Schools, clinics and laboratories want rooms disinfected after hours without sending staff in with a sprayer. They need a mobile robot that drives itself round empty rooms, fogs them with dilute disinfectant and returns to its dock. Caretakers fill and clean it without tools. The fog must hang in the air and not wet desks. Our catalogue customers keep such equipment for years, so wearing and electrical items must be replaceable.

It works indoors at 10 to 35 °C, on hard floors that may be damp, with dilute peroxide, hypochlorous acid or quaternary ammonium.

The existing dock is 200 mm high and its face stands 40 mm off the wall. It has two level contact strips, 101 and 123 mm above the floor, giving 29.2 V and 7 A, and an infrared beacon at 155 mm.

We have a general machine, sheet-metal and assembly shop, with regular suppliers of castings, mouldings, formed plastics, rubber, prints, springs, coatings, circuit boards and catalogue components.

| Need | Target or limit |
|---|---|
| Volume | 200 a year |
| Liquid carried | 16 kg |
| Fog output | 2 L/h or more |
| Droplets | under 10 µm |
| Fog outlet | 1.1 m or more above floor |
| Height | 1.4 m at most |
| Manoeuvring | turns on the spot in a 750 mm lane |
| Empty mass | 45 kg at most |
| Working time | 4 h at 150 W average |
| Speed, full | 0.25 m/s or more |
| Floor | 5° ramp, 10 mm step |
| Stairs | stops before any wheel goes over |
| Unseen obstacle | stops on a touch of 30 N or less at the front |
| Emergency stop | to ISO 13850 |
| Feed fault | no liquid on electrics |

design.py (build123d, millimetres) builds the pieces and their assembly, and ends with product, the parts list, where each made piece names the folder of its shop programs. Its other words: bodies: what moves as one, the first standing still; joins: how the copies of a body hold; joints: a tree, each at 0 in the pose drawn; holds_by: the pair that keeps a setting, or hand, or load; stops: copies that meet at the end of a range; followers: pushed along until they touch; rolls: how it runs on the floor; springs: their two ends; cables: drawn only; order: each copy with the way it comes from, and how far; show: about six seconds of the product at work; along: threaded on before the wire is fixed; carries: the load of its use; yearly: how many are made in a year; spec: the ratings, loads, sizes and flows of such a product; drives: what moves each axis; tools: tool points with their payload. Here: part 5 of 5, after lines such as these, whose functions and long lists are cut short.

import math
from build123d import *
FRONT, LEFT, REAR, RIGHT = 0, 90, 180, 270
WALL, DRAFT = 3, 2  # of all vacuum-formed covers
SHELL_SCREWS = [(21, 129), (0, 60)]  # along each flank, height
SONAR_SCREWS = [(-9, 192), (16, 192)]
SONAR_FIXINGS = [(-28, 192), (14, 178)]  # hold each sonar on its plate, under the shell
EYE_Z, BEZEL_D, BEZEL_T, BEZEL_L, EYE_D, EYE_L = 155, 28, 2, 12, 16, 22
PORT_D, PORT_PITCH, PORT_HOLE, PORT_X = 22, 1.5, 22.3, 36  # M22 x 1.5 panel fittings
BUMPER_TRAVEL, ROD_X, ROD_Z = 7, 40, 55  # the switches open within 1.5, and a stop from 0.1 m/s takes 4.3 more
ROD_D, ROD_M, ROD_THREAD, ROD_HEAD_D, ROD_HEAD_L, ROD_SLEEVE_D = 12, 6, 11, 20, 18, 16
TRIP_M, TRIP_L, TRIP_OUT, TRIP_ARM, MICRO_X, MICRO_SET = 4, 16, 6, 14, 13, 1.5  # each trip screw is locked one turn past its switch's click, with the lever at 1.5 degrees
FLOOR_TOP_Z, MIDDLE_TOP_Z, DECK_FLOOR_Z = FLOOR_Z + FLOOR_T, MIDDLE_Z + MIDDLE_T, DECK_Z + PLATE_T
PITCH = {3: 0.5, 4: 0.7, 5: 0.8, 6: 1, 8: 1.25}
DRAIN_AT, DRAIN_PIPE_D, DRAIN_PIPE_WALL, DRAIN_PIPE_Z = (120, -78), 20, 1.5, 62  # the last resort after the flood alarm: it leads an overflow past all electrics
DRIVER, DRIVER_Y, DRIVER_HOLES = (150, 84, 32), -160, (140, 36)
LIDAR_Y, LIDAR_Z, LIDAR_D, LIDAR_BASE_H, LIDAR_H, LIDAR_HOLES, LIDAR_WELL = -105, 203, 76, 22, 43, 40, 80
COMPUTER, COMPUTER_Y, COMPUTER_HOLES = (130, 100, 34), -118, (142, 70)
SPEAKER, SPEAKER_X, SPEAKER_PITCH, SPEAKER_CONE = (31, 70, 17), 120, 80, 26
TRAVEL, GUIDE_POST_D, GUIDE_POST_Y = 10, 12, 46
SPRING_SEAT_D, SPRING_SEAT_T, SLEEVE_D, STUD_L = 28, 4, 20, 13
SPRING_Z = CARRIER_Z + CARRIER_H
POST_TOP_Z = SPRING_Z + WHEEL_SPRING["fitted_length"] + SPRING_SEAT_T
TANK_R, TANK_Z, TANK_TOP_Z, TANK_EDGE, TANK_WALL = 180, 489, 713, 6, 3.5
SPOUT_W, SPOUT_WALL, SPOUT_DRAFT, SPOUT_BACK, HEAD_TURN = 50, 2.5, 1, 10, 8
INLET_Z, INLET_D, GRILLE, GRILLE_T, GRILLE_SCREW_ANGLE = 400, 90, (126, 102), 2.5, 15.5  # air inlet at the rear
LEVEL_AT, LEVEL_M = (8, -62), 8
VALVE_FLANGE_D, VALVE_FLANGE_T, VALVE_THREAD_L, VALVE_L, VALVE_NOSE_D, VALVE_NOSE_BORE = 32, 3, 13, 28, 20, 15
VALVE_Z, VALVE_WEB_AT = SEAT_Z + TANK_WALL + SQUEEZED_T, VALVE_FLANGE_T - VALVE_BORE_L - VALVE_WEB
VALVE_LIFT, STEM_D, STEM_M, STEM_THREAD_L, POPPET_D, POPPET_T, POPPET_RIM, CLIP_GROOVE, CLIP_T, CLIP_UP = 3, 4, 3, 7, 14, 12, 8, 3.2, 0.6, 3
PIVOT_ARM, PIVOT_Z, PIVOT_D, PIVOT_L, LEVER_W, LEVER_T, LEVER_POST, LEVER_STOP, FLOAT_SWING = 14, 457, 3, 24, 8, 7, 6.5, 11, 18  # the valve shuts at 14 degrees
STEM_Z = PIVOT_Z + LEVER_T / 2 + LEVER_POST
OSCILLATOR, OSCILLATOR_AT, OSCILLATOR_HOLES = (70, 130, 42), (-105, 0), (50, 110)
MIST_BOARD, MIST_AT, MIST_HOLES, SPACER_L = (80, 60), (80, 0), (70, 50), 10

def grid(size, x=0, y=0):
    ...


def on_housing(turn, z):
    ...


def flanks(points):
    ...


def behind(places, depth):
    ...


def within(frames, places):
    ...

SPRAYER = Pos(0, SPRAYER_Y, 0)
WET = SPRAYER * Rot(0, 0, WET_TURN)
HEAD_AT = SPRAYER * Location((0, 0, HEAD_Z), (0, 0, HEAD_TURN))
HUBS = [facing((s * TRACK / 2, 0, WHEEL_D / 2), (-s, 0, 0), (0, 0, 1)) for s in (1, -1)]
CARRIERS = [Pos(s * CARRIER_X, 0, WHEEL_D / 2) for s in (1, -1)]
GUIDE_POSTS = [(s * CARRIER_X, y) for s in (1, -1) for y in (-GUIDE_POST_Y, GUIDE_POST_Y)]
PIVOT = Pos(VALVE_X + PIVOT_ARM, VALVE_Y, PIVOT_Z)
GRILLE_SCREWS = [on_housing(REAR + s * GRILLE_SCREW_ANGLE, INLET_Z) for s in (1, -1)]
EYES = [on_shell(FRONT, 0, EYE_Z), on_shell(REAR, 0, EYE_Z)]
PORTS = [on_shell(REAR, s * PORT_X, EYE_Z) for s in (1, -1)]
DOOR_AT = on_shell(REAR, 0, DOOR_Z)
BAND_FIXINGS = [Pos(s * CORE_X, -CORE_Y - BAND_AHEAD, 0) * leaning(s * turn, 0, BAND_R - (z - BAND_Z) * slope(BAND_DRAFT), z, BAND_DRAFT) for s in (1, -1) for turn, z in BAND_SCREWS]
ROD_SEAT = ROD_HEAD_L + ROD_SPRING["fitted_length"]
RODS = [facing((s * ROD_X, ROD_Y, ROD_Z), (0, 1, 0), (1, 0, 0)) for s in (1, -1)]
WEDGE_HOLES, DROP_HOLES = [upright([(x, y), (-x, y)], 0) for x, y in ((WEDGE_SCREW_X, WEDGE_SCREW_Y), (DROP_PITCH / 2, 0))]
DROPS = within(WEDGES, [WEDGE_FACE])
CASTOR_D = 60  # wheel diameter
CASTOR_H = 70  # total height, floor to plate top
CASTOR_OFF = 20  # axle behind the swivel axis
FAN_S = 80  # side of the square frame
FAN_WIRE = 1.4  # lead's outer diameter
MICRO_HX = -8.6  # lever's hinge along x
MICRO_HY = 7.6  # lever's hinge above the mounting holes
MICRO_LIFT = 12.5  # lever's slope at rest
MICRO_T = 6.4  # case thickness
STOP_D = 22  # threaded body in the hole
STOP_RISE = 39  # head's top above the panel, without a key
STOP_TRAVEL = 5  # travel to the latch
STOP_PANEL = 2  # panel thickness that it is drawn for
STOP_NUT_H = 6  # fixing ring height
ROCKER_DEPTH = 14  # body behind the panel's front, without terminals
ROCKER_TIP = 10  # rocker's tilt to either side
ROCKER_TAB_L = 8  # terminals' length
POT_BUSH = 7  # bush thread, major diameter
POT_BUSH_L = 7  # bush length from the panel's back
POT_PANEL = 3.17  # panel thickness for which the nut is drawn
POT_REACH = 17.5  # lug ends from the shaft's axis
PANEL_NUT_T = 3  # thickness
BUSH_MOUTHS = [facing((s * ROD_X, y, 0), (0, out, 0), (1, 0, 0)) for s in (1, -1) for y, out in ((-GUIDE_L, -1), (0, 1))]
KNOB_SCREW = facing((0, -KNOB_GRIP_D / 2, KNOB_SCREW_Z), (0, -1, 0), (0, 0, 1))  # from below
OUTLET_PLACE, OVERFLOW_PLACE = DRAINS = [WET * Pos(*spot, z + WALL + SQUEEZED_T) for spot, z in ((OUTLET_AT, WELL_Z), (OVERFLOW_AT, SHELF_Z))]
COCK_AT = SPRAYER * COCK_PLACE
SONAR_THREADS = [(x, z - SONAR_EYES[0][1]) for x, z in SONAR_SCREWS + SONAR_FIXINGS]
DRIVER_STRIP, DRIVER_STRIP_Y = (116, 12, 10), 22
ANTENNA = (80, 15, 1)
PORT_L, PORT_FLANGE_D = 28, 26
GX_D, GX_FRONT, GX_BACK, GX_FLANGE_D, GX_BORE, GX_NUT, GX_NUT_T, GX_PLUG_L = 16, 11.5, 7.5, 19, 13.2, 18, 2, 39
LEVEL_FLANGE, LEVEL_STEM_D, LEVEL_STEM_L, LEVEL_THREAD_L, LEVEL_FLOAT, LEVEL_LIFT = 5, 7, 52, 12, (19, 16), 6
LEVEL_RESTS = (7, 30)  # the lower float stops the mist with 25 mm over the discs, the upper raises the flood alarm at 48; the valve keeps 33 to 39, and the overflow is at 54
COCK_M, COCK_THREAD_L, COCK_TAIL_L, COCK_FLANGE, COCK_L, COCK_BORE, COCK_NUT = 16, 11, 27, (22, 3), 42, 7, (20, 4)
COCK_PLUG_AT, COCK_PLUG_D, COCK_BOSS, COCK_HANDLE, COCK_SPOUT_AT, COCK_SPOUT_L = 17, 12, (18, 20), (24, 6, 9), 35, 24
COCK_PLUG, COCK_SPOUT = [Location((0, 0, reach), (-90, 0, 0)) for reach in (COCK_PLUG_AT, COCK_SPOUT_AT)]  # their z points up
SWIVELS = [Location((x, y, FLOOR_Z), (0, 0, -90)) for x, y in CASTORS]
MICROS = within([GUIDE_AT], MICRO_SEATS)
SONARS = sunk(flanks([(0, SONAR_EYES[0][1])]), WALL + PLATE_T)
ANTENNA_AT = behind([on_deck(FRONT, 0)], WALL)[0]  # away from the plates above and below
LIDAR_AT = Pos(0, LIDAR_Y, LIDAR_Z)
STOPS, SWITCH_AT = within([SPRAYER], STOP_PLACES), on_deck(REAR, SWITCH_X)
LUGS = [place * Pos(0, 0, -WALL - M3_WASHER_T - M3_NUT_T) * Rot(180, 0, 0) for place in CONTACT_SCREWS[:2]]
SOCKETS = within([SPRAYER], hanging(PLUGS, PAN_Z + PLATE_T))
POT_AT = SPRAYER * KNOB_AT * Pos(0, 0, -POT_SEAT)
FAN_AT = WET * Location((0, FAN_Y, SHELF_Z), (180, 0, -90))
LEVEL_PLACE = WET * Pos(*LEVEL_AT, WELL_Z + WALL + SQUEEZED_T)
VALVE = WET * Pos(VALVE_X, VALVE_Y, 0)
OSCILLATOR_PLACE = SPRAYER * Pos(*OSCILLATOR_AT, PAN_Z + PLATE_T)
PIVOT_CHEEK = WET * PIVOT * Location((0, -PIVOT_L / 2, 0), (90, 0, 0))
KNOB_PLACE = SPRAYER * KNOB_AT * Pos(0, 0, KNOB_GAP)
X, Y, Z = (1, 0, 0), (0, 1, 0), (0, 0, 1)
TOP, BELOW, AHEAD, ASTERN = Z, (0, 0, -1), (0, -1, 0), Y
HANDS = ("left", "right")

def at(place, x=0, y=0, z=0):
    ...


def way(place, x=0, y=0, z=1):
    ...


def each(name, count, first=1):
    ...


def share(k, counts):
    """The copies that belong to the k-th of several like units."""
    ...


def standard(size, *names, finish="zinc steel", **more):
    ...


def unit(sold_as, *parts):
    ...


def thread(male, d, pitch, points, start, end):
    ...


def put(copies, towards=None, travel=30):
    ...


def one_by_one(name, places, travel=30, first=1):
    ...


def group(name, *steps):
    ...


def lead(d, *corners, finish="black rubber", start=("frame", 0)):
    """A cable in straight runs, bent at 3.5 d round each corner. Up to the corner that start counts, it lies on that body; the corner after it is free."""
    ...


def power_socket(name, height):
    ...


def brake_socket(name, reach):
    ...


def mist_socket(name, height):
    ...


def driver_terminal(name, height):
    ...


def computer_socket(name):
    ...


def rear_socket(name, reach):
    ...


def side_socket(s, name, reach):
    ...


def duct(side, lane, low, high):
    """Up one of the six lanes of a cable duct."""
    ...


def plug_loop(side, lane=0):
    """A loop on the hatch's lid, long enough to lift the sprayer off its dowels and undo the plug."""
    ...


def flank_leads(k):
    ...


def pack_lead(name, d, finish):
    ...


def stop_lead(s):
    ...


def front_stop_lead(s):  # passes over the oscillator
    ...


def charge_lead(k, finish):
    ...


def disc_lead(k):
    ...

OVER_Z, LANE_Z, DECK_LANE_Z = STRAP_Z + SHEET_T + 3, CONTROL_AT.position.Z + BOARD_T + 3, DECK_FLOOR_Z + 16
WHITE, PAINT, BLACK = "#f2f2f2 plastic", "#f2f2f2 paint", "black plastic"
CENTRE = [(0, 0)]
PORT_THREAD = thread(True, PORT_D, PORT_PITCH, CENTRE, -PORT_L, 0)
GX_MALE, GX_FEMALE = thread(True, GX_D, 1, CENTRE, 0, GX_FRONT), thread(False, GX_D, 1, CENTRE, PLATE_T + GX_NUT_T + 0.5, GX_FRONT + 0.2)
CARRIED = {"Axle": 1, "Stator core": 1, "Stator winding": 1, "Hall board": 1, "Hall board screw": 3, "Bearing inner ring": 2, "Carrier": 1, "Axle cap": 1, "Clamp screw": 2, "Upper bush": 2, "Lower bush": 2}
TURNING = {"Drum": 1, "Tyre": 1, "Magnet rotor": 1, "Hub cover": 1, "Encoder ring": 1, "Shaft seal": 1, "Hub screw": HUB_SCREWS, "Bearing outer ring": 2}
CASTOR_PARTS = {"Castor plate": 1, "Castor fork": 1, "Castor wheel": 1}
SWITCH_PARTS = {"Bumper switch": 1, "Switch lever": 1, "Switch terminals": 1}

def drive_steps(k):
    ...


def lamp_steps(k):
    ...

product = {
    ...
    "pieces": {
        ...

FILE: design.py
        **unit("silicone hose 10 x 16, 298 long", ("Drain hose", "silicone", "white rubber", 42)), **unit("silicone hose 10 x 16, 136 long", ("Overflow hose", "silicone", "white rubber", 19)),
        **unit("ear clamp for a 16 mm hose, 6 wide, stainless", ("Hose clamp", "stainless steel 304", "stainless steel", 2)),
        **unit("quarter-turn bulkhead drain cock M16 x 1.5, PP, bore 7, with 10 mm hose tails", ("Drain cock", "PP", "white plastic", 10, thread(True, COCK_M, PORT_PITCH, CENTRE, -COCK_THREAD_L, 0)),
               ("Drain cock plug", "PP", "white plastic", 3), ("Drain cock nut", "PP", "white plastic", 1, thread(False, COCK_M, PORT_PITCH, CENTRE, 0, COCK_NUT[1]))),
        **unit("push-on cup strainer 36 x 26, 0.2 mm stainless mesh in a silicone frame", ("Strainer", "silicone", "white rubber", 8)),
        **unit("two-channel brushless motor driver 24 V, 2 x 15 A, CAN", ("Motor driver", "aluminium", "black paint", 480)),
        **unit("navigation computer 12 V 15 W in a finned case, with Wi-Fi", ("Computer", "aluminium", "black paint", 560)),
        **unit("enclosed loudspeaker 70 x 31, 8 ohm, 3 W", ("Speaker", "abs", BLACK, 32)),
        **unit("self-adhesive dual-band antenna 80 x 15", ("Antenna", "FR4", BLACK, 2)),
        **unit("360 degree lidar with its motor, 20 m, 10 Hz, 5 V 2.5 W", ("Lidar base", "abs", BLACK, 120, thread(False, 3, PITCH[3], grid((LIDAR_HOLES, LIDAR_HOLES)), 0, 6)), ("Lidar head", "abs", BLACK, 70)),
        **unit("twin ultrasonic range sensor 5 V", ("Side sonar", "abs", BLACK, 18, thread(False, 3, PITCH[3], SONAR_THREADS, 0, -7))),
        **unit("sealed ultrasonic range sensor 16 x 22, 5 V", ("Front sonar", "abs", BLACK, 8)),
        **unit("infrared docking receiver 16 x 22, 5 V", ("Dock sensor", "pc", BLACK, 6)),

        **unit("infrared distance sensor 44.5 x 13, 40 to 300 mm, analogue, 5 V", ("Drop sensor", "abs", BLACK, 4)),
        **unit("RJ45 panel socket M22 x 1.5", ("LAN port", "pa6", BLACK, 14, PORT_THREAD)), **unit("USB 2.0 panel socket M22 x 1.5", ("USB port", "pa6", BLACK, 12, PORT_THREAD)),
        **unit("thin panel nut M22x1.5, hexagon 27, 3 thick, brass", ("Panel nut", "brass", "nickel", 7, thread(False, PORT_D, PORT_PITCH, CENTRE, 0, PANEL_NUT_T))),
        **unit("thin panel nut M22x1.5, hexagon 27, 3 thick, PP", ("Valve nut", "PP", "white plastic", 1, thread(False, PORT_D, PORT_PITCH, CENTRE, 0, PANEL_NUT_T))),
        **unit("crimp ring terminal M3, blue, 1.5-2.5 mm2", ("Ring terminal", "copper", "tin", 0.6), ("Terminal sleeve", "pvc", "blue plastic", 0.1)),
        **unit("nylon snap bushing for a 12 mm hole, 4 mm panel", ("Grommet", "pa6", BLACK, 0.5)),
        **unit("subminiature microswitch with lever, 20 x 10, 5 A, solder", ("Bumper switch", "pbt", BLACK, 1.3), ("Switch lever", "stainless steel 301", "stainless steel", 0.15), ("Switch terminals", "brass", "silver-plated", 0.28)),
        **unit("emergency stop button 22 mm, 30 mm head, twist release, 2 NC", ("Stop button body", "pa6", BLACK, 14, thread(True, STOP_D, PORT_PITCH, CENTRE, -13, -0.5)), ("Stop button head", "pa6", "red plastic", 9),
               ("Stop button nut", "pa6", "grey plastic", 4, thread(False, STOP_D, PORT_PITCH, CENTRE, -STOP_PANEL - STOP_NUT_H, -STOP_PANEL)), ("Stop button contacts", "pa6", "grey plastic", 28)),
        **unit("round rocker switch, hole 20, panel 3 mm, on-off, 10 A 250 V", ("Power switch", "pa6", BLACK, 4.1), ("Power switch rocker", "pc", BLACK, 1.6)),
        **unit("GX16 panel socket, 2 pins, 7 A", ("Power socket", "zinc", "nickel", 9, GX_MALE)), **unit("GX16 panel socket, 8 pins, 4 A", ("Signal socket", "zinc", "nickel", 9, GX_MALE)),
        **unit("GX16 cable plug, 2 pins, 7 A", ("Power plug", "zinc", "nickel", 19, GX_FEMALE)), **unit("GX16 cable plug, 8 pins, 4 A", ("Signal plug", "zinc", "nickel", 19, GX_FEMALE)),
        **unit("thin panel nut M16x1, hexagon 18, 2 thick, brass", ("Socket nut", "brass", "nickel", 1.4, thread(False, GX_D, 1, CENTRE, 0, GX_NUT_T))),
        **unit("four-channel 1.7 MHz oscillator on a heat sink, 24 V 100 W", ("Oscillator", "aluminium", "aluminium", 520, thread(False, 3, PITCH[3], grid(OSCILLATOR_HOLES), 0, 7))),
        **unit("ultrasonic mist disc 20 mm, 1.7 MHz, 0.55 L/h, in its silicone ring", ("Mist disc", "glazed ceramic", "nickel", 3), ("Disc ring", "silicone", "white rubber", 1)),
        **unit("hexagon standoff M3 x 10, female-female, 5.5 across flats, brass", ("Spacer", "brass", "brass", 1.8, thread(False, 3, PITCH[3], CENTRE, 0, SPACER_L / 2) + thread(False, 3, PITCH[3], CENTRE, SPACER_L, SPACER_L / 2))),
        **unit("rotary potentiometer 16 mm, 10k linear, D shaft 15, M7", ("Potentiometer", "zinc", "zinc steel", 5, thread(True, POT_BUSH, 0.75, CENTRE, 1, POT_BUSH_L)), ("Potentiometer shaft", "aluminium", "aluminium", 1.2),
               ("Potentiometer nut", "mild steel", "zinc steel", 0.9, thread(False, POT_BUSH, 0.75, CENTRE, POT_PANEL, POT_PANEL + 2.5))),
        **unit("two-point reed float level switch M8, PP, 10 W", ("Level switch", "PP", "white plastic", 7, thread(True, LEVEL_M, PITCH[LEVEL_M], CENTRE, -LEVEL_THREAD_L, 0)), ("Level float", "PP", "white plastic", 2.5)),
        **unit("flat silicone washer 8 x 16 x 1.5", ("Level switch seal", "silicone", "white rubber", 0.3)),
        **unit("axial fan 80 x 80 x 25 with brushless motor, 24 V 2 W, 64 m3/h", ("Fan frame", "pbt", BLACK, 43.5), ("Fan rotor", "pbt", BLACK, 30), ("Fan leads", "copper", "red plastic", 0.2)),

        # Screws in the hub motors, axle clamps, castors, posts and bumper carry a locking patch. Stainless parts in the basin and the tank are A4.
        **standard("BEARING 6002", "Bearing inner ring", "Bearing outer ring", finish="steel"), **standard("CLINCH M6", "Clinch nut"), **standard("STANDOFF M3x6", "Standoff"),
        **standard("ISO7380 M3x6", "Wedge screw", "Deck hatch screw", "Hall board screw", "Board screw", "Lidar screw", "Speaker screw", "Computer screw"), **standard("ISO7380 M3x6", "Shell screw", "Door screw", finish="blackened steel"),
        **standard("ISO7380 M3x8", "Bright cover screw", "Oscillator screw"), **standard("ISO7380 M3x8", "Cover screw", finish="blackened steel"),
        **standard("ISO7380 M3x10", "Hub screw"), **standard("ISO7380 M3x12", "Sonar screw", finish="blackened steel"), **standard("ISO7380 M3x12", "Hatch screw"),
        **standard("ISO7380 M4x6", "Battery screw"), **standard("ISO7380 M4x8", "Band screw", finish="blackened steel"), **standard("ISO7380 M4x8", "Bracket screw", "Driver screw"),
        **standard("ISO7380 M6x12", "Hoop screw", "Rod screw"), **standard("ISO7380 M5x10", "Guide screw"), **standard("ISO7380 M4x16", "Trip screw"), **standard("ISO4032 M4", "Trip nut"), **standard("ISO7089 M12", "Rod washer"),
        **standard("ISO7380 M4x20", "Retainer screw", finish="stainless steel"), **standard("INSERT M4x8", "Guard insert", finish="brass"),
        **standard("ISO7380 M5x12", "Column screw", "Housing screw", finish="stainless steel"), **standard("ISO7380 M6x10", "Castor bolt"), **standard("ISO4762 M6x20", "Clamp screw"),
        **standard("ISO7380 M8x16", "Floor screw", "Deck screw", finish="blackened steel"), **standard("ISO7380 M8x20", "Middle screw", finish="blackened steel"), **standard("ISO10642 M3x20", "Contact screw", finish="nickel"),
        **standard("ISO10642 M3x8", "Sonar fixing screw"), **standard("ISO7089 M3", "Contact washer"), **standard("ISO7089 M6", "Post washer"), **standard("ISO7040 M6", "Post nut"),
        **standard("TAPPING 2.2x13", "Switch screw"), **standard("TAPPING 2.9x9.5", "Lamp board screw", "Lamp holder screw", "Drop sensor screw", finish="blackened steel"),
        **standard("TAPPING 4.8x16", "Fan screw", finish="stainless steel"), **standard("ISO4032 M3", "Contact nut"), **standard("ISO4035 M8", "Level switch nut", finish="stainless steel"), **standard("ISO7040 M8", "Lock nut"),
        **standard("ISO7089 M8", "Seat washer"), **standard("ISO7089 M4", "Bracket washer", "Driver washer"), **standard("DIN6799 3.2", "Stem clip", finish="stainless steel"),
        **standard("ISO7380 M3x30", "Pivot screw", finish="stainless steel"), **standard("ISO10511 M3", "Pivot nut", finish="stainless steel"), **standard("ISO4026 M3x12", "Knob screw", finish="stainless steel"),
        **standard("ISO7380 M3x6", "Spacer screw", finish="stainless steel"), **standard("ISO7380 M3x10", "Grille screw", finish="stainless steel"), **standard("ISO4032 M3", "Grille nut", "Knob nut", finish="stainless steel"),
        **standard("ORING 84x2.5", "Collar O-ring", finish="black rubber", material="rubber EPDM"), **standard("ORING 76x2.5", "Head O-ring", finish="black rubber", material="rubber EPDM"),
    },
    "bodies": {
        "frame": ["Floor plate-1"],
        **{f"{hand} carrier": share(k, CARRIED) for k, hand in enumerate(HANDS)},
        **{f"{hand} wheel": share(k, TURNING) for k, hand in enumerate(HANDS)},
        **{f"castor fork {n}": [f"Castor fork-{n}"] for n in range(1, 5)},
        **{f"castor wheel {n}": [f"Castor wheel-{n}"] for n in range(1, 5)},
        "bumper": ["Bumper band-1", "Edge strip-1", "Bumper hoop-1", "Bumper cushion-1", "Bumper bar-1",
                   *share(0, {"Bumper rod": 2, "Bumper sleeve": 2, "Rod screw": 2, "Trip screw": 2, "Trip nut": 2, "Hoop screw": 2, "Band screw": 4})],
        **{f"{hand} switch lever": [f"Switch lever-{k + 1}"] for k, hand in enumerate(HANDS)},
        "lidar head": ["Lidar head-1"], "fan rotor": ["Fan rotor-1"], "knob": ["Knob-1", "Knob screw-1", "Knob nut-1", "Potentiometer shaft-1"], "stop head": ["Stop button head-1"], "front stop head": ["Stop button head-2"], "rocker": ["Power switch rocker-1"],
        "float": ["Float lever-1", "Float core-1"], "valve": ["Valve stem-1", "Poppet-1", "Poppet seal-1", "Stem clip-1"], "level float": ["Level float-1"], "flood float": ["Level float-2"],
        "cock plug": ["Drain cock plug-1"],
    },
    "joins": [
        *[[nut, "Floor plate-1", "press"] for nut in each("Clinch nut", 16)],
        *[[f"Standoff-{n}", sheet, "press"] for n, sheet in enumerate(["Board tray-1"] * 4 + each("Battery strap", 2) * 2 + ["Battery chock-1"] * 4, 1)],
        *[[f"Battery pad-{n}", sheet, "glue"] for n, sheet in enumerate([*each("Battery strap", 2), "Battery chock-1", "Board tray-1", *sorted(each("Battery strap", 2) * 2)], 1)],
        *[[grommet, "Floor plate-1", "snap"] for grommet in each("Grommet", 4)],
        *[[f"{a}-{n}", f"{b}-{n}", how] for n in (1, 2) for a, b, how in [("Stator core", "Axle", "press"), ("Tyre", "Drum", "glue"), ("Magnet rotor", "Drum", "glue"), ("Encoder ring", "Hub cover", "glue"),
                                                                          ("Shaft seal", "Hub cover", "press")]],
        *[[f"Bearing outer ring-{k + 1}", f"{('Drum', 'Hub cover')[k % 2]}-{k // 2 + 1}", "press"] for k in range(4)],
        *[[f"{bush}-{k + 1}", f"Carrier-{k // 2 + 1}", "glue"] for bush in ("Upper bush", "Lower bush") for k in range(4)],  # retaining compound
        *[[copy, "Deck cover-1", "glue"] for copy in ["Lens-1", "Lens-2", "Left pad-1", "Right pad-1", "Antenna-1"]], ["Drain sleeve-1", "Drain pipe-1", "glue"], ["Drain sleeve-1", "Deck plate-1", "rests"],
        *[[bush, "Bumper guide-1", "glue"] for bush in each("Bumper bush", 4)],
        ["Front sonar-1", "Bezel-1", "glue"], ["Dock sensor-1", "Bezel-2", "glue"], ["Power switch-1", "Deck cover-1", "snap"],
        ["Edge strip-1", "Bumper band-1", "glue"], ["Bumper cushion-1", "Bumper hoop-1", "glue"],
        *[["Sprayer floor-1", dowel, "rests"] for dowel in each("Dowel", 4)],
        ["Panel-1", "Housing-1", "glue"], ["Tank gasket-1", "Housing-1", "glue"],
        *[[insert, "Splash guard-1", "press"] for insert in each("Guard insert", 4)],  # knurled, and melted in
        ["Float core-1", "Float lever-1", "press"], ["Stem clip-1", "Valve stem-1", "snap"],
        ["Poppet seal-1", "Valve stem-1", "press"],  # stretched over the stem
        ["Guard cap-1", "Splash guard-1", "rests"], ["Strainer-1", "Valve body-1", "press"],
        *[join for n, (tube, tail) in enumerate([("Drain hose-1", "Drain body-1"), ("Overflow hose-1", "Drain body-2"), ("Drain hose-1", "Drain cock-1")], 1) for join in ([tube, tail, "press"], [f"Hose clamp-{n}", tube, "clamp"])],
        ["Tank-1", "Tank gasket-1", "rests"], ["Tank-1", "Housing-1", "rests"], *[[copy, "Tank-1", "weld"] for copy in ["Collar-1", "Filler neck-1", *each("Tank foot", 3)]],
        ["Pipe-1", "Collar-1", "rests"], ["Head socket-1", "Pipe-1", "rests"],  # pushed home by hand, and gripped by their O-rings
        ["Head-1", "Head socket-1", "glue"], ["Head lid-1", "Head-1", "glue"],
    ],
    "joints": [
        *[{"name": f"{hand} suspension", "type": "slide", "on": "frame", "moves": f"{hand} carrier", "at": at(CARRIERS[k]), "axis": Z, "range": [-TRAVEL, TRAVEL]} for k, hand in enumerate(HANDS)],
        *[{"name": f"{hand} wheel", "type": "hinge", "on": f"{hand} carrier", "moves": f"{hand} wheel", "at": at(HUBS[k]), "axis": X} for k, hand in enumerate(HANDS)],
        *[{"name": f"castor swivel {n}", "type": "hinge", "on": "frame", "moves": f"castor fork {n}", "at": at(p), "axis": Z} for n, p in enumerate(SWIVELS, 1)],
        *[{"name": f"castor wheel {n}", "type": "hinge", "on": f"castor fork {n}", "moves": f"castor wheel {n}", "at": at(p, -CASTOR_OFF, 0, CASTOR_D / 2 - CASTOR_H), "axis": X} for n, p in enumerate(SWIVELS, 1)],
        {"name": "bumper", "type": "slide", "on": "frame", "moves": "bumper", "at": at(RODS[0]), "axis": Y, "range": [0, BUMPER_TRAVEL]},
        *[{"name": f"{hand} bumper switch", "type": "hinge", "on": "frame", "moves": f"{hand} switch lever", "at": at(MICROS[k], MICRO_HX, MICRO_HY, MICRO_T / 2), "axis": way(MICROS[k]), "range": [0, MICRO_LIFT - MICRO_SET]} for k, hand in enumerate(HANDS)],
        {"name": "lidar", "type": "hinge", "on": "frame", "moves": "lidar head", "at": at(LIDAR_AT), "axis": Z},
        {"name": "fan", "type": "hinge", "on": "frame", "moves": "fan rotor", "at": at(FAN_AT), "axis": Z},
        {"name": "mist knob", "type": "hinge", "on": "frame", "moves": "knob", "at": at(POT_AT), "axis": way(POT_AT, z=-1), "range": [-150, 150]},
        *[{"name": f"{which}stop button", "type": "slide", "on": "frame", "moves": f"{which}stop head", "at": at(p, z=STOP_RISE), "axis": way(p, z=-1), "range": [0, STOP_TRAVEL]} for which, p in zip(("", "front "), STOPS)],
        {"name": "power switch", "type": "hinge", "on": "frame", "moves": "rocker", "at": at(SWITCH_AT), "axis": way(SWITCH_AT, -1, 0, 0), "range": [0, 2 * ROCKER_TIP]},
        {"name": "float", "type": "hinge", "on": "frame", "moves": "float", "at": at(WET * PIVOT), "axis": way(WET, 0, -1, 0), "range": [0, FLOAT_SWING], "holds_by": "load"},  # no stop above: the shut valve ends its rise
        {"name": "feed valve", "type": "slide", "on": "frame", "moves": "valve", "at": at(VALVE, z=VALVE_Z), "axis": Z, "range": [-VALVE_LIFT, 0]},  # no stop above: the lever lifts it this far
        *[{"name": f"{name} switch", "type": "slide", "on": "frame", "moves": f"{name} float", "at": at(LEVEL_PLACE, z=z), "axis": Z, "range": [0, LEVEL_LIFT], "holds_by": "load"} for name, z in zip(("level", "flood"), LEVEL_RESTS)],
        {"name": "drain cock", "type": "hinge", "on": "frame", "moves": "cock plug", "at": at(COCK_AT * COCK_PLUG), "axis": way(COCK_AT * COCK_PLUG), "range": [0, 90]},
    ],
    "stops": [
        *[{"joint": f"{hand} suspension", "at": end, "between": [f"{a}-{2 * k + 1}", f"{b}-{2 * k + 1}"]} for k, hand in enumerate(HANDS) for end, a, b in [(-TRAVEL, "Lower bush", "Buffer"), (TRAVEL, "Upper bush", "Spring seat")]],
        {"joint": "bumper", "at": 0, "between": ["Bumper bar-1", "Bumper guide-1"]}, {"joint": "bumper", "at": BUMPER_TRAVEL, "between": ["Bumper sleeve-1", "Rod washer-1"]},
        {"joint": "float", "at": 0, "between": ["Float lever-1", "Splash guard-1"]}, {"joint": "feed valve", "at": -VALVE_LIFT, "between": ["Poppet seal-1", "Valve body-1"]},
    ],
    "followers": [
        *[{"joint": f"{hand} bumper switch", "between": [f"Switch lever-{k + 1}", f"Trip screw-{k + 1}"], "toward": 1} for k, hand in enumerate(HANDS)],
        {"joint": "feed valve", "between": ["Valve stem-1", "Float lever-1"], "toward": -1},
    ],
    "springs": [
        *[{"copy": f"Wheel spring-{k + 1}", "from": [f"{HANDS[k // 2]} carrier", [x, y, SPRING_Z]], "to": ["frame", [x, y, POST_TOP_Z - SPRING_SEAT_T]]} for k, (x, y) in enumerate(GUIDE_POSTS)],
        *[{"copy": f"Bumper spring-{n}", "from": ["bumper", at(p, z=ROD_HEAD_L)], "to": ["frame", at(p, z=ROD_SEAT)]} for n, p in enumerate(RODS, 1)],
        {"copy": "Valve spring-1", "from": ["valve", at(VALVE, z=STEM_Z + CLIP_UP + CLIP_T)], "to": ["frame", at(VALVE, z=VALVE_Z + VALVE_WEB_AT)]},
    ],
    "rolls": {"along": AHEAD, "wheels": [*[[f"{hand} wheel", f"Tyre-{k + 1}"] for k, hand in enumerate(HANDS)], *[[f"castor wheel {n}", f"Castor wheel-{n}"] for n in range(1, 5)]]},
    "drives": [
        *[{"joint": f"{hand} wheel", "by": [f"Stator core-{k + 1}", f"Magnet rotor-{k + 1}"], "rated": 4, "peak": 7.5, "speed": 1080} for k, hand in enumerate(HANDS)],
        {"joint": "lidar", "by": ["Lidar base-1", "Lidar head-1"], "rated": 0.01, "peak": 0.02, "speed": 3600},
        {"joint": "fan", "by": ["Fan frame-1", "Fan rotor-1"], "rated": 0.004, "peak": 0.006, "speed": 18000},
    ],
    "tools": [{"on": "Tank-1", "at": at(SPRAYER, z=(TANK_Z + TANK_TOP_Z) / 2), "payload_kg": 16}],
    "carries": [{"on": ["Tank-1"], "newtons": 160}],
    # Rails, all from the power board:
    #   25.6 V, 25 A from the battery through the fuse; charged at 29.2 V, 7 A from the two rear contacts through an ideal diode. The controller reads the contacts' voltage, and the pack's charge and temperature over CAN.
    #   25.6 V behind the stop relay: motor driver (2 x 7.5 A at peak torque) and sprayer (4.5 A). A resistor charges this rail first; the controller reads it, and only then lets the relays pull in.
    #   12 V, 2 A behind the power switch: computer, which feeds lidar and service ports (5 V, 1 A), speaker and antenna.
    #   5 V, 2 A behind the power switch: control board, sensors and lamps. The control board makes its own 3.3 V.
    # Stop buttons, wired in series through the signal plug and fed by the power switch: one contact of each holds the stop relay, the other the two brake relays. The leads of the two are joined behind the signal socket.
    # Hub motors: the phase lead runs through each axle to the brake board, whose relay joins it to the motor driver, or without power shorts the phases: the full robot then stops in 0.1 m from 0.3 m/s.
    # The sensor lead (Hall latches, encoder) runs to the motor driver, which the control board commands over CAN. With liquid aboard it keeps to 0.3 m/s and 0.5 m/s2; astern, for 150 mm after reversing or turning, and near what it senses, to 0.1 m/s.
    # Control board: one lead each to front sonar, side sonars, dock sensor, eight drop sensors (each on an analogue input), bumper switches (closed at rest, so a broken lead reads as a bump), lamp boards, computer
    # and the sprayer's signal plug. All its sockets lie under the hatches.
    # The leads to the door (charging contacts, ports, dock sensor) lie in loops, so that it can be drawn 80 mm out and unplugged. The front sonar's loop lets it be plugged in with the shell held up.
    # The leads to the deck cover (antenna, lamps, power switch) let it rise 150 mm and be unplugged; it is free after 62.
    # Mist board: fed by the two GX16 sockets; reads the knob and the lower float, switches fan and oscillator. The oscillator drives the four discs.
    # The upper float's contact runs straight on to the control board, which reads it with the sprayer's rail off too, and calls the operator to lift the tank off.
    "cables": [
        pack_lead("battery", 6, "red plastic"), pack_lead("pack_bus", 3, "grey plastic"),
        lead(5, *power_socket("driver", OVER_Z), (62, 100, OVER_Z), (62, DRIVER_Y + DRIVER_STRIP_Y, OVER_Z), *driver_terminal("power", OVER_Z), finish="red plastic"),
        lead(3, *power_socket("brake", OVER_Z), (68, 100, OVER_Z), (68, -105, OVER_Z), (68, *brake_socket("coils", 25)[0][1:]), *brake_socket("coils", 25), finish="yellow plastic"),
        charge_lead(0, "black plastic"), charge_lead(1, "red plastic"),
        lead(5, *power_socket("controller", 125), (22, 140, 165), *rear_socket("power", 118)[::-1]),
        lead(4, *power_socket("stop", 118), *duct(1, 1, 150, 300), *plug_loop(1, 1), finish="yellow plastic"),
        lead(4, *power_socket("switch", 110), *duct(0, 2, 135, 300), (115, 166, 300), (115, 128, 300), at(SWITCH_AT, 0, 3.5, -85), at(SWITCH_AT, 0, 3.5, -ROCKER_DEPTH - ROCKER_TAB_L)),
        lead(4, *power_socket("computer", 108), *duct(0, 1, 122, DECK_LANE_Z + 8), *computer_socket("power")),
        lead(5.5, *power_socket("sprayer", 130), *duct(0, 5, 160, 292), *plug_loop(0), finish="red plastic"),
        lead(4, *rear_socket("sprayer", 100), *duct(1, 4, LANE_Z, 292), *plug_loop(1, -1), finish="grey plastic"),
        lead(3.5, *rear_socket("computer", 100), *duct(0, 4, LANE_Z, DECK_LANE_Z + 2), *computer_socket("controller"), finish="grey plastic"),
        lead(3, *rear_socket("dock", 124), (-9, 124, 116), (0, 150, 116), at(EYES[1], z=-67), at(EYES[1], z=BEZEL_T / 2 - EYE_L)),
        lead(3, *side_socket(1, "front", 76), (76, -185, 178), (-30, -185, 178), (-30, -157, EYE_Z), at(EYES[0], z=-60), at(EYES[0], z=BEZEL_T / 2 - EYE_L)),
        lead(3, *side_socket(-1, "front", 76), (-76, DRIVER_Y + DRIVER_STRIP_Y, LANE_Z), *driver_terminal("bus", LANE_Z), finish="grey plastic"),
        lead(4, at(LIDAR_AT, 0, LIDAR_D / 2, 6), at(LIDAR_AT, 0, 60, 6), at(LIDAR_AT, -45, 200, 6), *duct(1, 5, LANE_Z, DECK_LANE_Z + 2), *computer_socket("lidar")),
        lead(5, at(PORTS[0], z=-PORT_L), at(PORTS[0], z=-112), *duct(1, 0, 184, 312), *computer_socket("lan"), finish="blue plastic"),
        lead(4, at(PORTS[1], z=-PORT_L), at(PORTS[1], z=-108), *duct(0, 3, 180, 310), *computer_socket("usb")),
        lead(2.5, *[(x, y, DECK_FLOOR_Z + 12) for x, y in ((COMPUTER[0] / 2, -100), (88, -100), (88, 0), (SPEAKER_X - SPEAKER[0] / 2, 0))]),
        lead(1.4, *[(x, y, DECK_FLOOR_Z + 8) for x, y in ((-COMPUTER[0] / 2, -130), (-90, -130), (-90, -70), (-115, -20), (-135, -40), (-105, -150), (-60, -190))], at(ANTENNA_AT, z=25), at(ANTENNA_AT, z=ANTENNA[2])),
        *flank_leads(0), *flank_leads(1),
        lead(4, *mist_socket("power", 376), at(SOCKETS[0], z=-44), at(SOCKETS[0], z=-GX_BACK), finish="red plastic"),
        lead(3.5, *mist_socket("signal", 386), at(SOCKETS[1], z=-54), at(SOCKETS[1], z=-GX_BACK), finish="grey plastic"),
        lead(2.5, *mist_socket("fan", 400), at(FAN_AT, 0, -FAN_S / 2 - 24, 40), at(FAN_AT, 0, -FAN_S / 2 - 24, FAN_WIRE / 2 + 1), at(FAN_AT, 0, -FAN_S / 2 - 12, FAN_WIRE / 2)),
        lead(4, *mist_socket("oscillator", 368), at(OSCILLATOR_PLACE, 90, -50, 36), at(OSCILLATOR_PLACE, OSCILLATOR[0] / 2, -50, 36), finish="red plastic"),
        lead(2.5, *mist_socket("level", 378), at(LEVEL_PLACE, z=-35), at(LEVEL_PLACE, z=-LEVEL_THREAD_L)),
        lead(3, *mist_socket("knob", 372), at(POT_AT, 0, -42, -3.55), at(POT_AT, 0, -POT_REACH, -3.55)),
        stop_lead(1), stop_lead(-1), front_stop_lead(1), front_stop_lead(-1), *[disc_lead(k) for k in range(4)],
    ],
    "order": [
        put("Floor plate-1"), put(each("Clinch nut", 16), TOP), put(each("Grommet", 4), TOP),
        put(each("Frame post", 4) + each("Guide post", 4), TOP), put(each("Floor screw", 4), BELOW),
        put(each("Sensor wedge", 8), BELOW), put(each("Wedge screw", 16), BELOW), *one_by_one("Drop sensor", DROPS), *one_by_one("Drop sensor screw", within(DROPS, DROP_HOLES)),
        *[put(share(k, CASTOR_PARTS), BELOW) for k in range(4)], put(each("Castor bolt", 16), BELOW, 15),
        group("guide", put("Bumper guide-1"), *one_by_one("Bumper bush", BUSH_MOUTHS, 40), *[put(share(k, SWITCH_PARTS), BELOW) for k in range(2)], put(each("Switch screw", 4), BELOW)),
        put("@guide", BELOW), put(each("Guide screw", 4), BELOW),
        put(each("Buffer", 4), TOP, 150), *drive_steps(0), *drive_steps(1), put(each("Post washer", 4), BELOW), put(each("Post nut", 4), BELOW),
        put(each("Wheel spring", 4), TOP, 80), put(each("Spring seat", 4), TOP, 70), put(each("Seat washer", 4), TOP), put(each("Lock nut", 4), TOP),
        group("chock", put("Battery chock-1"), put(each("Standoff", 4, 9), ASTERN), put("Battery pad-3", ASTERN)), put("@chock", TOP, 150), put(each("Battery screw", 2), TOP),
        put("Brake board-1", AHEAD), put(each("Board screw", 4, 9), AHEAD),
        *[step for k in range(2) for step in (group(f"strap {k + 1}", put(f"Battery strap-{k + 1}"), put([f"Standoff-{5 + k}", f"Standoff-{7 + k}"], BELOW), put(f"Battery pad-{k + 1}", BELOW),
                                                   put(f"Battery pad-{5 + 2 * k}", (-1, 0, 0)), put(f"Battery pad-{6 + 2 * k}", X)), put(f"@strap {k + 1}", TOP, 150))],
        put(each("Battery screw", 4, 3), TOP), put(each("Driver washer", 4), TOP), put("Motor driver-1", AHEAD, 120), put(each("Driver screw", 4), TOP), put("Control board-1", TOP), put(each("Board screw", 4, 5), TOP),
        group("lidar", put("Lidar bracket-1"), put(["Lidar base-1", "Lidar head-1"], TOP), put(each("Lidar screw", 4), BELOW)),
        group("middle", put("Middle plate-1"), put(each("Deck post", 4), TOP), put(each("Middle screw", 4, 5), BELOW), put("@lidar", BELOW, 50), put(each("Side plate", 2), BELOW), put(each("Bracket washer", 4), BELOW), put(each("Bracket screw", 8), BELOW),
              *[put(f"Side sonar-{n}", way(p, z=-1)) for n, p in enumerate(SONARS, 1)], *one_by_one("Sonar fixing screw", flanks(SONAR_FIXINGS))),
        put("@middle", TOP, 180), put(each("Middle screw", 4), TOP),
        group("shell", put("Base shell-1"), put("Bezel-1", way(EYES[0])), put("Panel nut-1", way(EYES[0], z=-1), 40), put("Front sonar-1", way(EYES[0])),
              put(each("Door strip", 2), way(DOOR_AT, z=-1)), put(each("Door screw", 4), way(DOOR_AT))),
        put("@shell", TOP, 250), *one_by_one("Shell screw", flanks(SHELL_SCREWS)), *one_by_one("Sonar screw", flanks(SONAR_SCREWS)),
        group("tray", put("Board tray-1"), put(each("Standoff", 4), BELOW), put("Battery pad-4", AHEAD), put("Power board-1", TOP), put(each("Board screw", 4), TOP)),
        put("Battery-1", ASTERN, 330), put("@tray", ASTERN, 130), put(each("Thumb screw", 2), TOP, 15),
        group("contacts", put("Contact block-1"), put(each("Contact nut", 4), way(DOOR_AT)), put(each("Charging contact", 2), way(DOOR_AT)), put(each("Contact screw", 4), way(DOOR_AT))),
        group("door", put("Door-1"), put(["Bezel-2", "LAN port-1", "USB port-1"], way(DOOR_AT), 40), put(each("Panel nut", 3, 2), way(DOOR_AT, z=-1), 40),
              put("Dock sensor-1", way(DOOR_AT)), put("@contacts", way(DOOR_AT)), put(each("Contact washer", 4), way(LUGS[0])),
              put(each("Contact nut", 4, 5), way(LUGS[0])), *[put([f"Ring terminal-{n}", f"Terminal sleeve-{n}"], way(LUGS[0])) for n in (1, 2)], put(each("Contact nut", 2, 9), way(LUGS[0]))),
        put("@door", way(DOOR_AT), 40), put(each("Door screw", 4, 5), way(DOOR_AT)),
        put("Base cover-1", TOP, 60), put(each("Cover screw", 6) + each("Bright cover screw", 2), TOP), put("Hatch lid-1", TOP, 60), put(each("Hatch screw", 4), TOP),
        put(each("Bumper buffer", 2), BELOW, 50), put(each("Rod washer", 2), BELOW, 50),
        *[step for n in (1, 2) for step in (group(f"rod {n}", put(f"Bumper rod-{n}"), put(f"Bumper sleeve-{n}", AHEAD, 45), put(f"Bumper spring-{n}", ASTERN, 120)), put(f"@rod {n}", AHEAD, 140))],
        put("Bumper bar-1", ASTERN, 10), put(each("Rod screw", 2), ASTERN, 15), put(each("Trip nut", 2), ASTERN, 10), put(each("Trip screw", 2), ASTERN, 20),
        put("Bumper hoop-1", AHEAD, 200), put(each("Hoop screw", 2), AHEAD), put("Bumper cushion-1", AHEAD),
        group("band", put("Bumper band-1"), put("Edge strip-1", BELOW)), put("@band", AHEAD, 200), *one_by_one("Band screw", BAND_FIXINGS),
        put(each("Cable duct", 2), TOP),
        group("deck", put("Deck plate-1"), put(each("Deck pillar", 4), TOP), put(each("Deck screw", 4), BELOW), put(["Computer-1", "Speaker-1"], TOP), put(each("Computer screw", 4) + each("Speaker screw", 2), TOP)),
        put("@deck", TOP), put(each("Deck screw", 4, 5), TOP), put("Hatch lid-2", TOP), put(each("Deck hatch screw", 4), TOP),
        group("drain pipe", put("Drain pipe-1"), put("Drain sleeve-1", TOP, 70)), put("@drain pipe", TOP, 280),
        group("deck cover", put("Deck cover-1"), *lamp_steps(0), *lamp_steps(1), put(each("Lamp holder screw", 4), TOP), put("Left pad-1", X), put("Right pad-1", (-1, 0, 0)), put("Antenna-1", way(ANTENNA_AT)),
              put(["Power switch-1", "Power switch rocker-1"], way(SWITCH_AT))),
        put("@deck cover", TOP, 80), put(each("Dowel", 4), TOP),
        group("float", put("Float lever-1"), put("Float core-1", BELOW)),
        group("guard", put("Splash guard-1"), put(each("Guard insert", 4), BELOW), put("@float", way(WET, 1, 0, 0), 40), put("Pivot screw-1", way(PIVOT_CHEEK)), put("Pivot nut-1", way(PIVOT_CHEEK, z=-1), 10)),
        group("discs", put("Disc retainer-1"), *[put([f"Mist disc-{n}", f"Disc ring-{n}"], TOP) for n in range(1, 5)]),
        *[group(f"drain {n}", put(f"Drain body-{n}"), put(f"Valve gasket-{n + 1}", BELOW, 40)) for n in (1, 2)],
        group("drain hose", put("Drain hose-1"), put("Hose clamp-1", TOP, 15), put("Hose clamp-3", way(COCK_AT), 15)), group("overflow hose", put("Overflow hose-1"), put("Hose clamp-2", TOP, 15)),
        group("basin", put("Basin-1"), put("Guard gasket-1", TOP, 90), put("@guard", TOP, 90), put("@discs", BELOW), put(each("Retainer screw", 4), BELOW),
              put("Level switch seal-1", TOP, 90), put(["Level switch-1", *each("Level float", 2)], TOP, 100), put("Level switch nut-1", BELOW),
              put("@drain 1", TOP, 110), put("@drain 2", TOP, 70), put(each("Valve nut", 2, 2), BELOW), put("@drain hose", BELOW, 20), put("@overflow hose", BELOW, 20),
              put(["Fan frame-1", "Fan rotor-1", "Fan leads-1"], BELOW, 60), put("Hood gasket-1", TOP, 40), put("Air hood-1", TOP, 40), put(each("Fan screw", 4), TOP), put("Basin gasket-1", TOP)),
        group("sprayer floor", put("Sprayer floor-1"), put(["Power socket-1", "Signal socket-1"], TOP), put(each("Socket nut", 2), BELOW), put("Oscillator-1", TOP), put(each("Oscillator screw", 4), BELOW),
              put(each("Spacer", 4), TOP), put(each("Spacer screw", 4), BELOW), put("Mist board-1", TOP), put(each("Spacer screw", 4, 5), TOP)),
        group("knob", put("Knob-1"), put("Knob nut-1", way(POT_AT, z=-1), 15)),
        group("sprayer", put("Housing-1"), put("@basin", BELOW, 180), put(each("Column", 4), BELOW, 170), put(each("Housing screw", 4), TOP), put("Tank gasket-1", TOP),
              put(["Potentiometer-1", "Potentiometer shaft-1"], way(POT_AT, z=-1), 20), put("Potentiometer nut-1", way(POT_AT)), put("Panel-1", way(POT_AT)),
              put("@knob", way(POT_AT)), put("Knob screw-1", way(KNOB_PLACE * KNOB_SCREW), 20),
              *[step for n, p in enumerate(STOPS, 1) for step in (put([f"Stop button body-{n}", f"Stop button head-{n}"], way(p)), put(f"Stop button nut-{n}", way(p, z=-1), 12), put(f"Stop button contacts-{n}", way(p, z=-1), 6))],
              put("Grille-1", ASTERN), *one_by_one("Grille screw", GRILLE_SCREWS), *one_by_one("Grille nut", behind(GRILLE_SCREWS, WALL), 10),
              put("Drain cock nut-1", BELOW), put(["Drain cock-1", "Drain cock plug-1"], way(COCK_AT), 40),
              put("@sprayer floor", BELOW, 70), put(each("Column screw", 4), BELOW), put(["Power plug-1", "Signal plug-1"], BELOW)),
        put("@sprayer", TOP, 70), put("Guard cap-1", TOP),
        group("stem", put("Valve stem-1"), put("Stem clip-1", way(WET, -1, 0, 0)), put("Valve spring-1", TOP, 40)),
        group("valve", put("Valve body-1"), put("@stem", BELOW, 50), put("Poppet seal-1", TOP), put("Poppet-1", TOP), put("Strainer-1", TOP), put("Valve gasket-1", BELOW, 45)),
        group("filler cap", put("Filler cap-1"), put("Filler gasket-1", BELOW)),
        group("tank", put("Tank-1"), put(["Collar-1", "Filler neck-1"], TOP), put(each("Tank foot", 3), BELOW), put("@valve", TOP, 270), put("Valve nut-1", BELOW, 40), put("Collar O-ring-1", TOP), put("@filler cap", TOP)),
        put("@tank", TOP, 60), put("Pipe-1", TOP, 40), group("head", put("Head socket-1"), put("Head-1", TOP), put("Head lid-1", TOP), put("Head O-ring-1", BELOW)), put("@head", TOP, 40),
    ],
    "show": [
        {"move": {"power switch": 2 * ROCKER_TIP, "mist knob": 120}, "seconds": 1},
        {"light": True, "seconds": 0.3},
        {"move": {"roll": 450, "lidar": 1440, "fan": 2880}, "seconds": 2.2},
        {"move": {"bumper": BUMPER_TRAVEL, "lidar": 1620, "fan": 3240}, "seconds": 0.3},
        {"move": {"bumper": 0, **{f"castor swivel {n}": 180 for n in range(1, 5)}, "lidar": 1980, "fan": 3960}, "seconds": 0.6},
        {"move": {"roll": 0, "float": FLOAT_SWING, "lidar": 3240, "fan": 6480}, "seconds": 1.8},
    ],

    "spec": {
        "grams": 40000,
        "volts": 25.6, "watts": 150, "run_hours": 4,
        "flows": [{"of": "water", "bar": 0.02, "in": at(VALVE, z=TANK_TOP_Z - 40), "out": at(VALVE, 0, VALVE_NOSE_BORE / 2 - 2, STEM_Z + 2), "open": {"float": 0}, "shut": {"float": FLOAT_SWING}, "bore": 2},
                  {"of": "water", "bar": 0.001, "in": at(OVERFLOW_PLACE), "out": [*DRAIN_AT, DRAIN_PIPE_Z + 2], "bore": 8},
                  {"of": "water", "bar": 0.01, "in": at(OUTLET_PLACE), "out": at(COCK_AT * COCK_SPOUT, z=2 - COCK_SPOUT_L), "open": {"drain cock": 90}, "shut": {"drain cock": 0}, "bore": 5},
                  {"of": "air", "bar": 0.001, "in": at(SPRAYER * on_housing(REAR, INLET_Z), z=-10), "out": at(HEAD_AT, SPOUT_W / 2, -70, 38), "bore": 10}],
    },
}
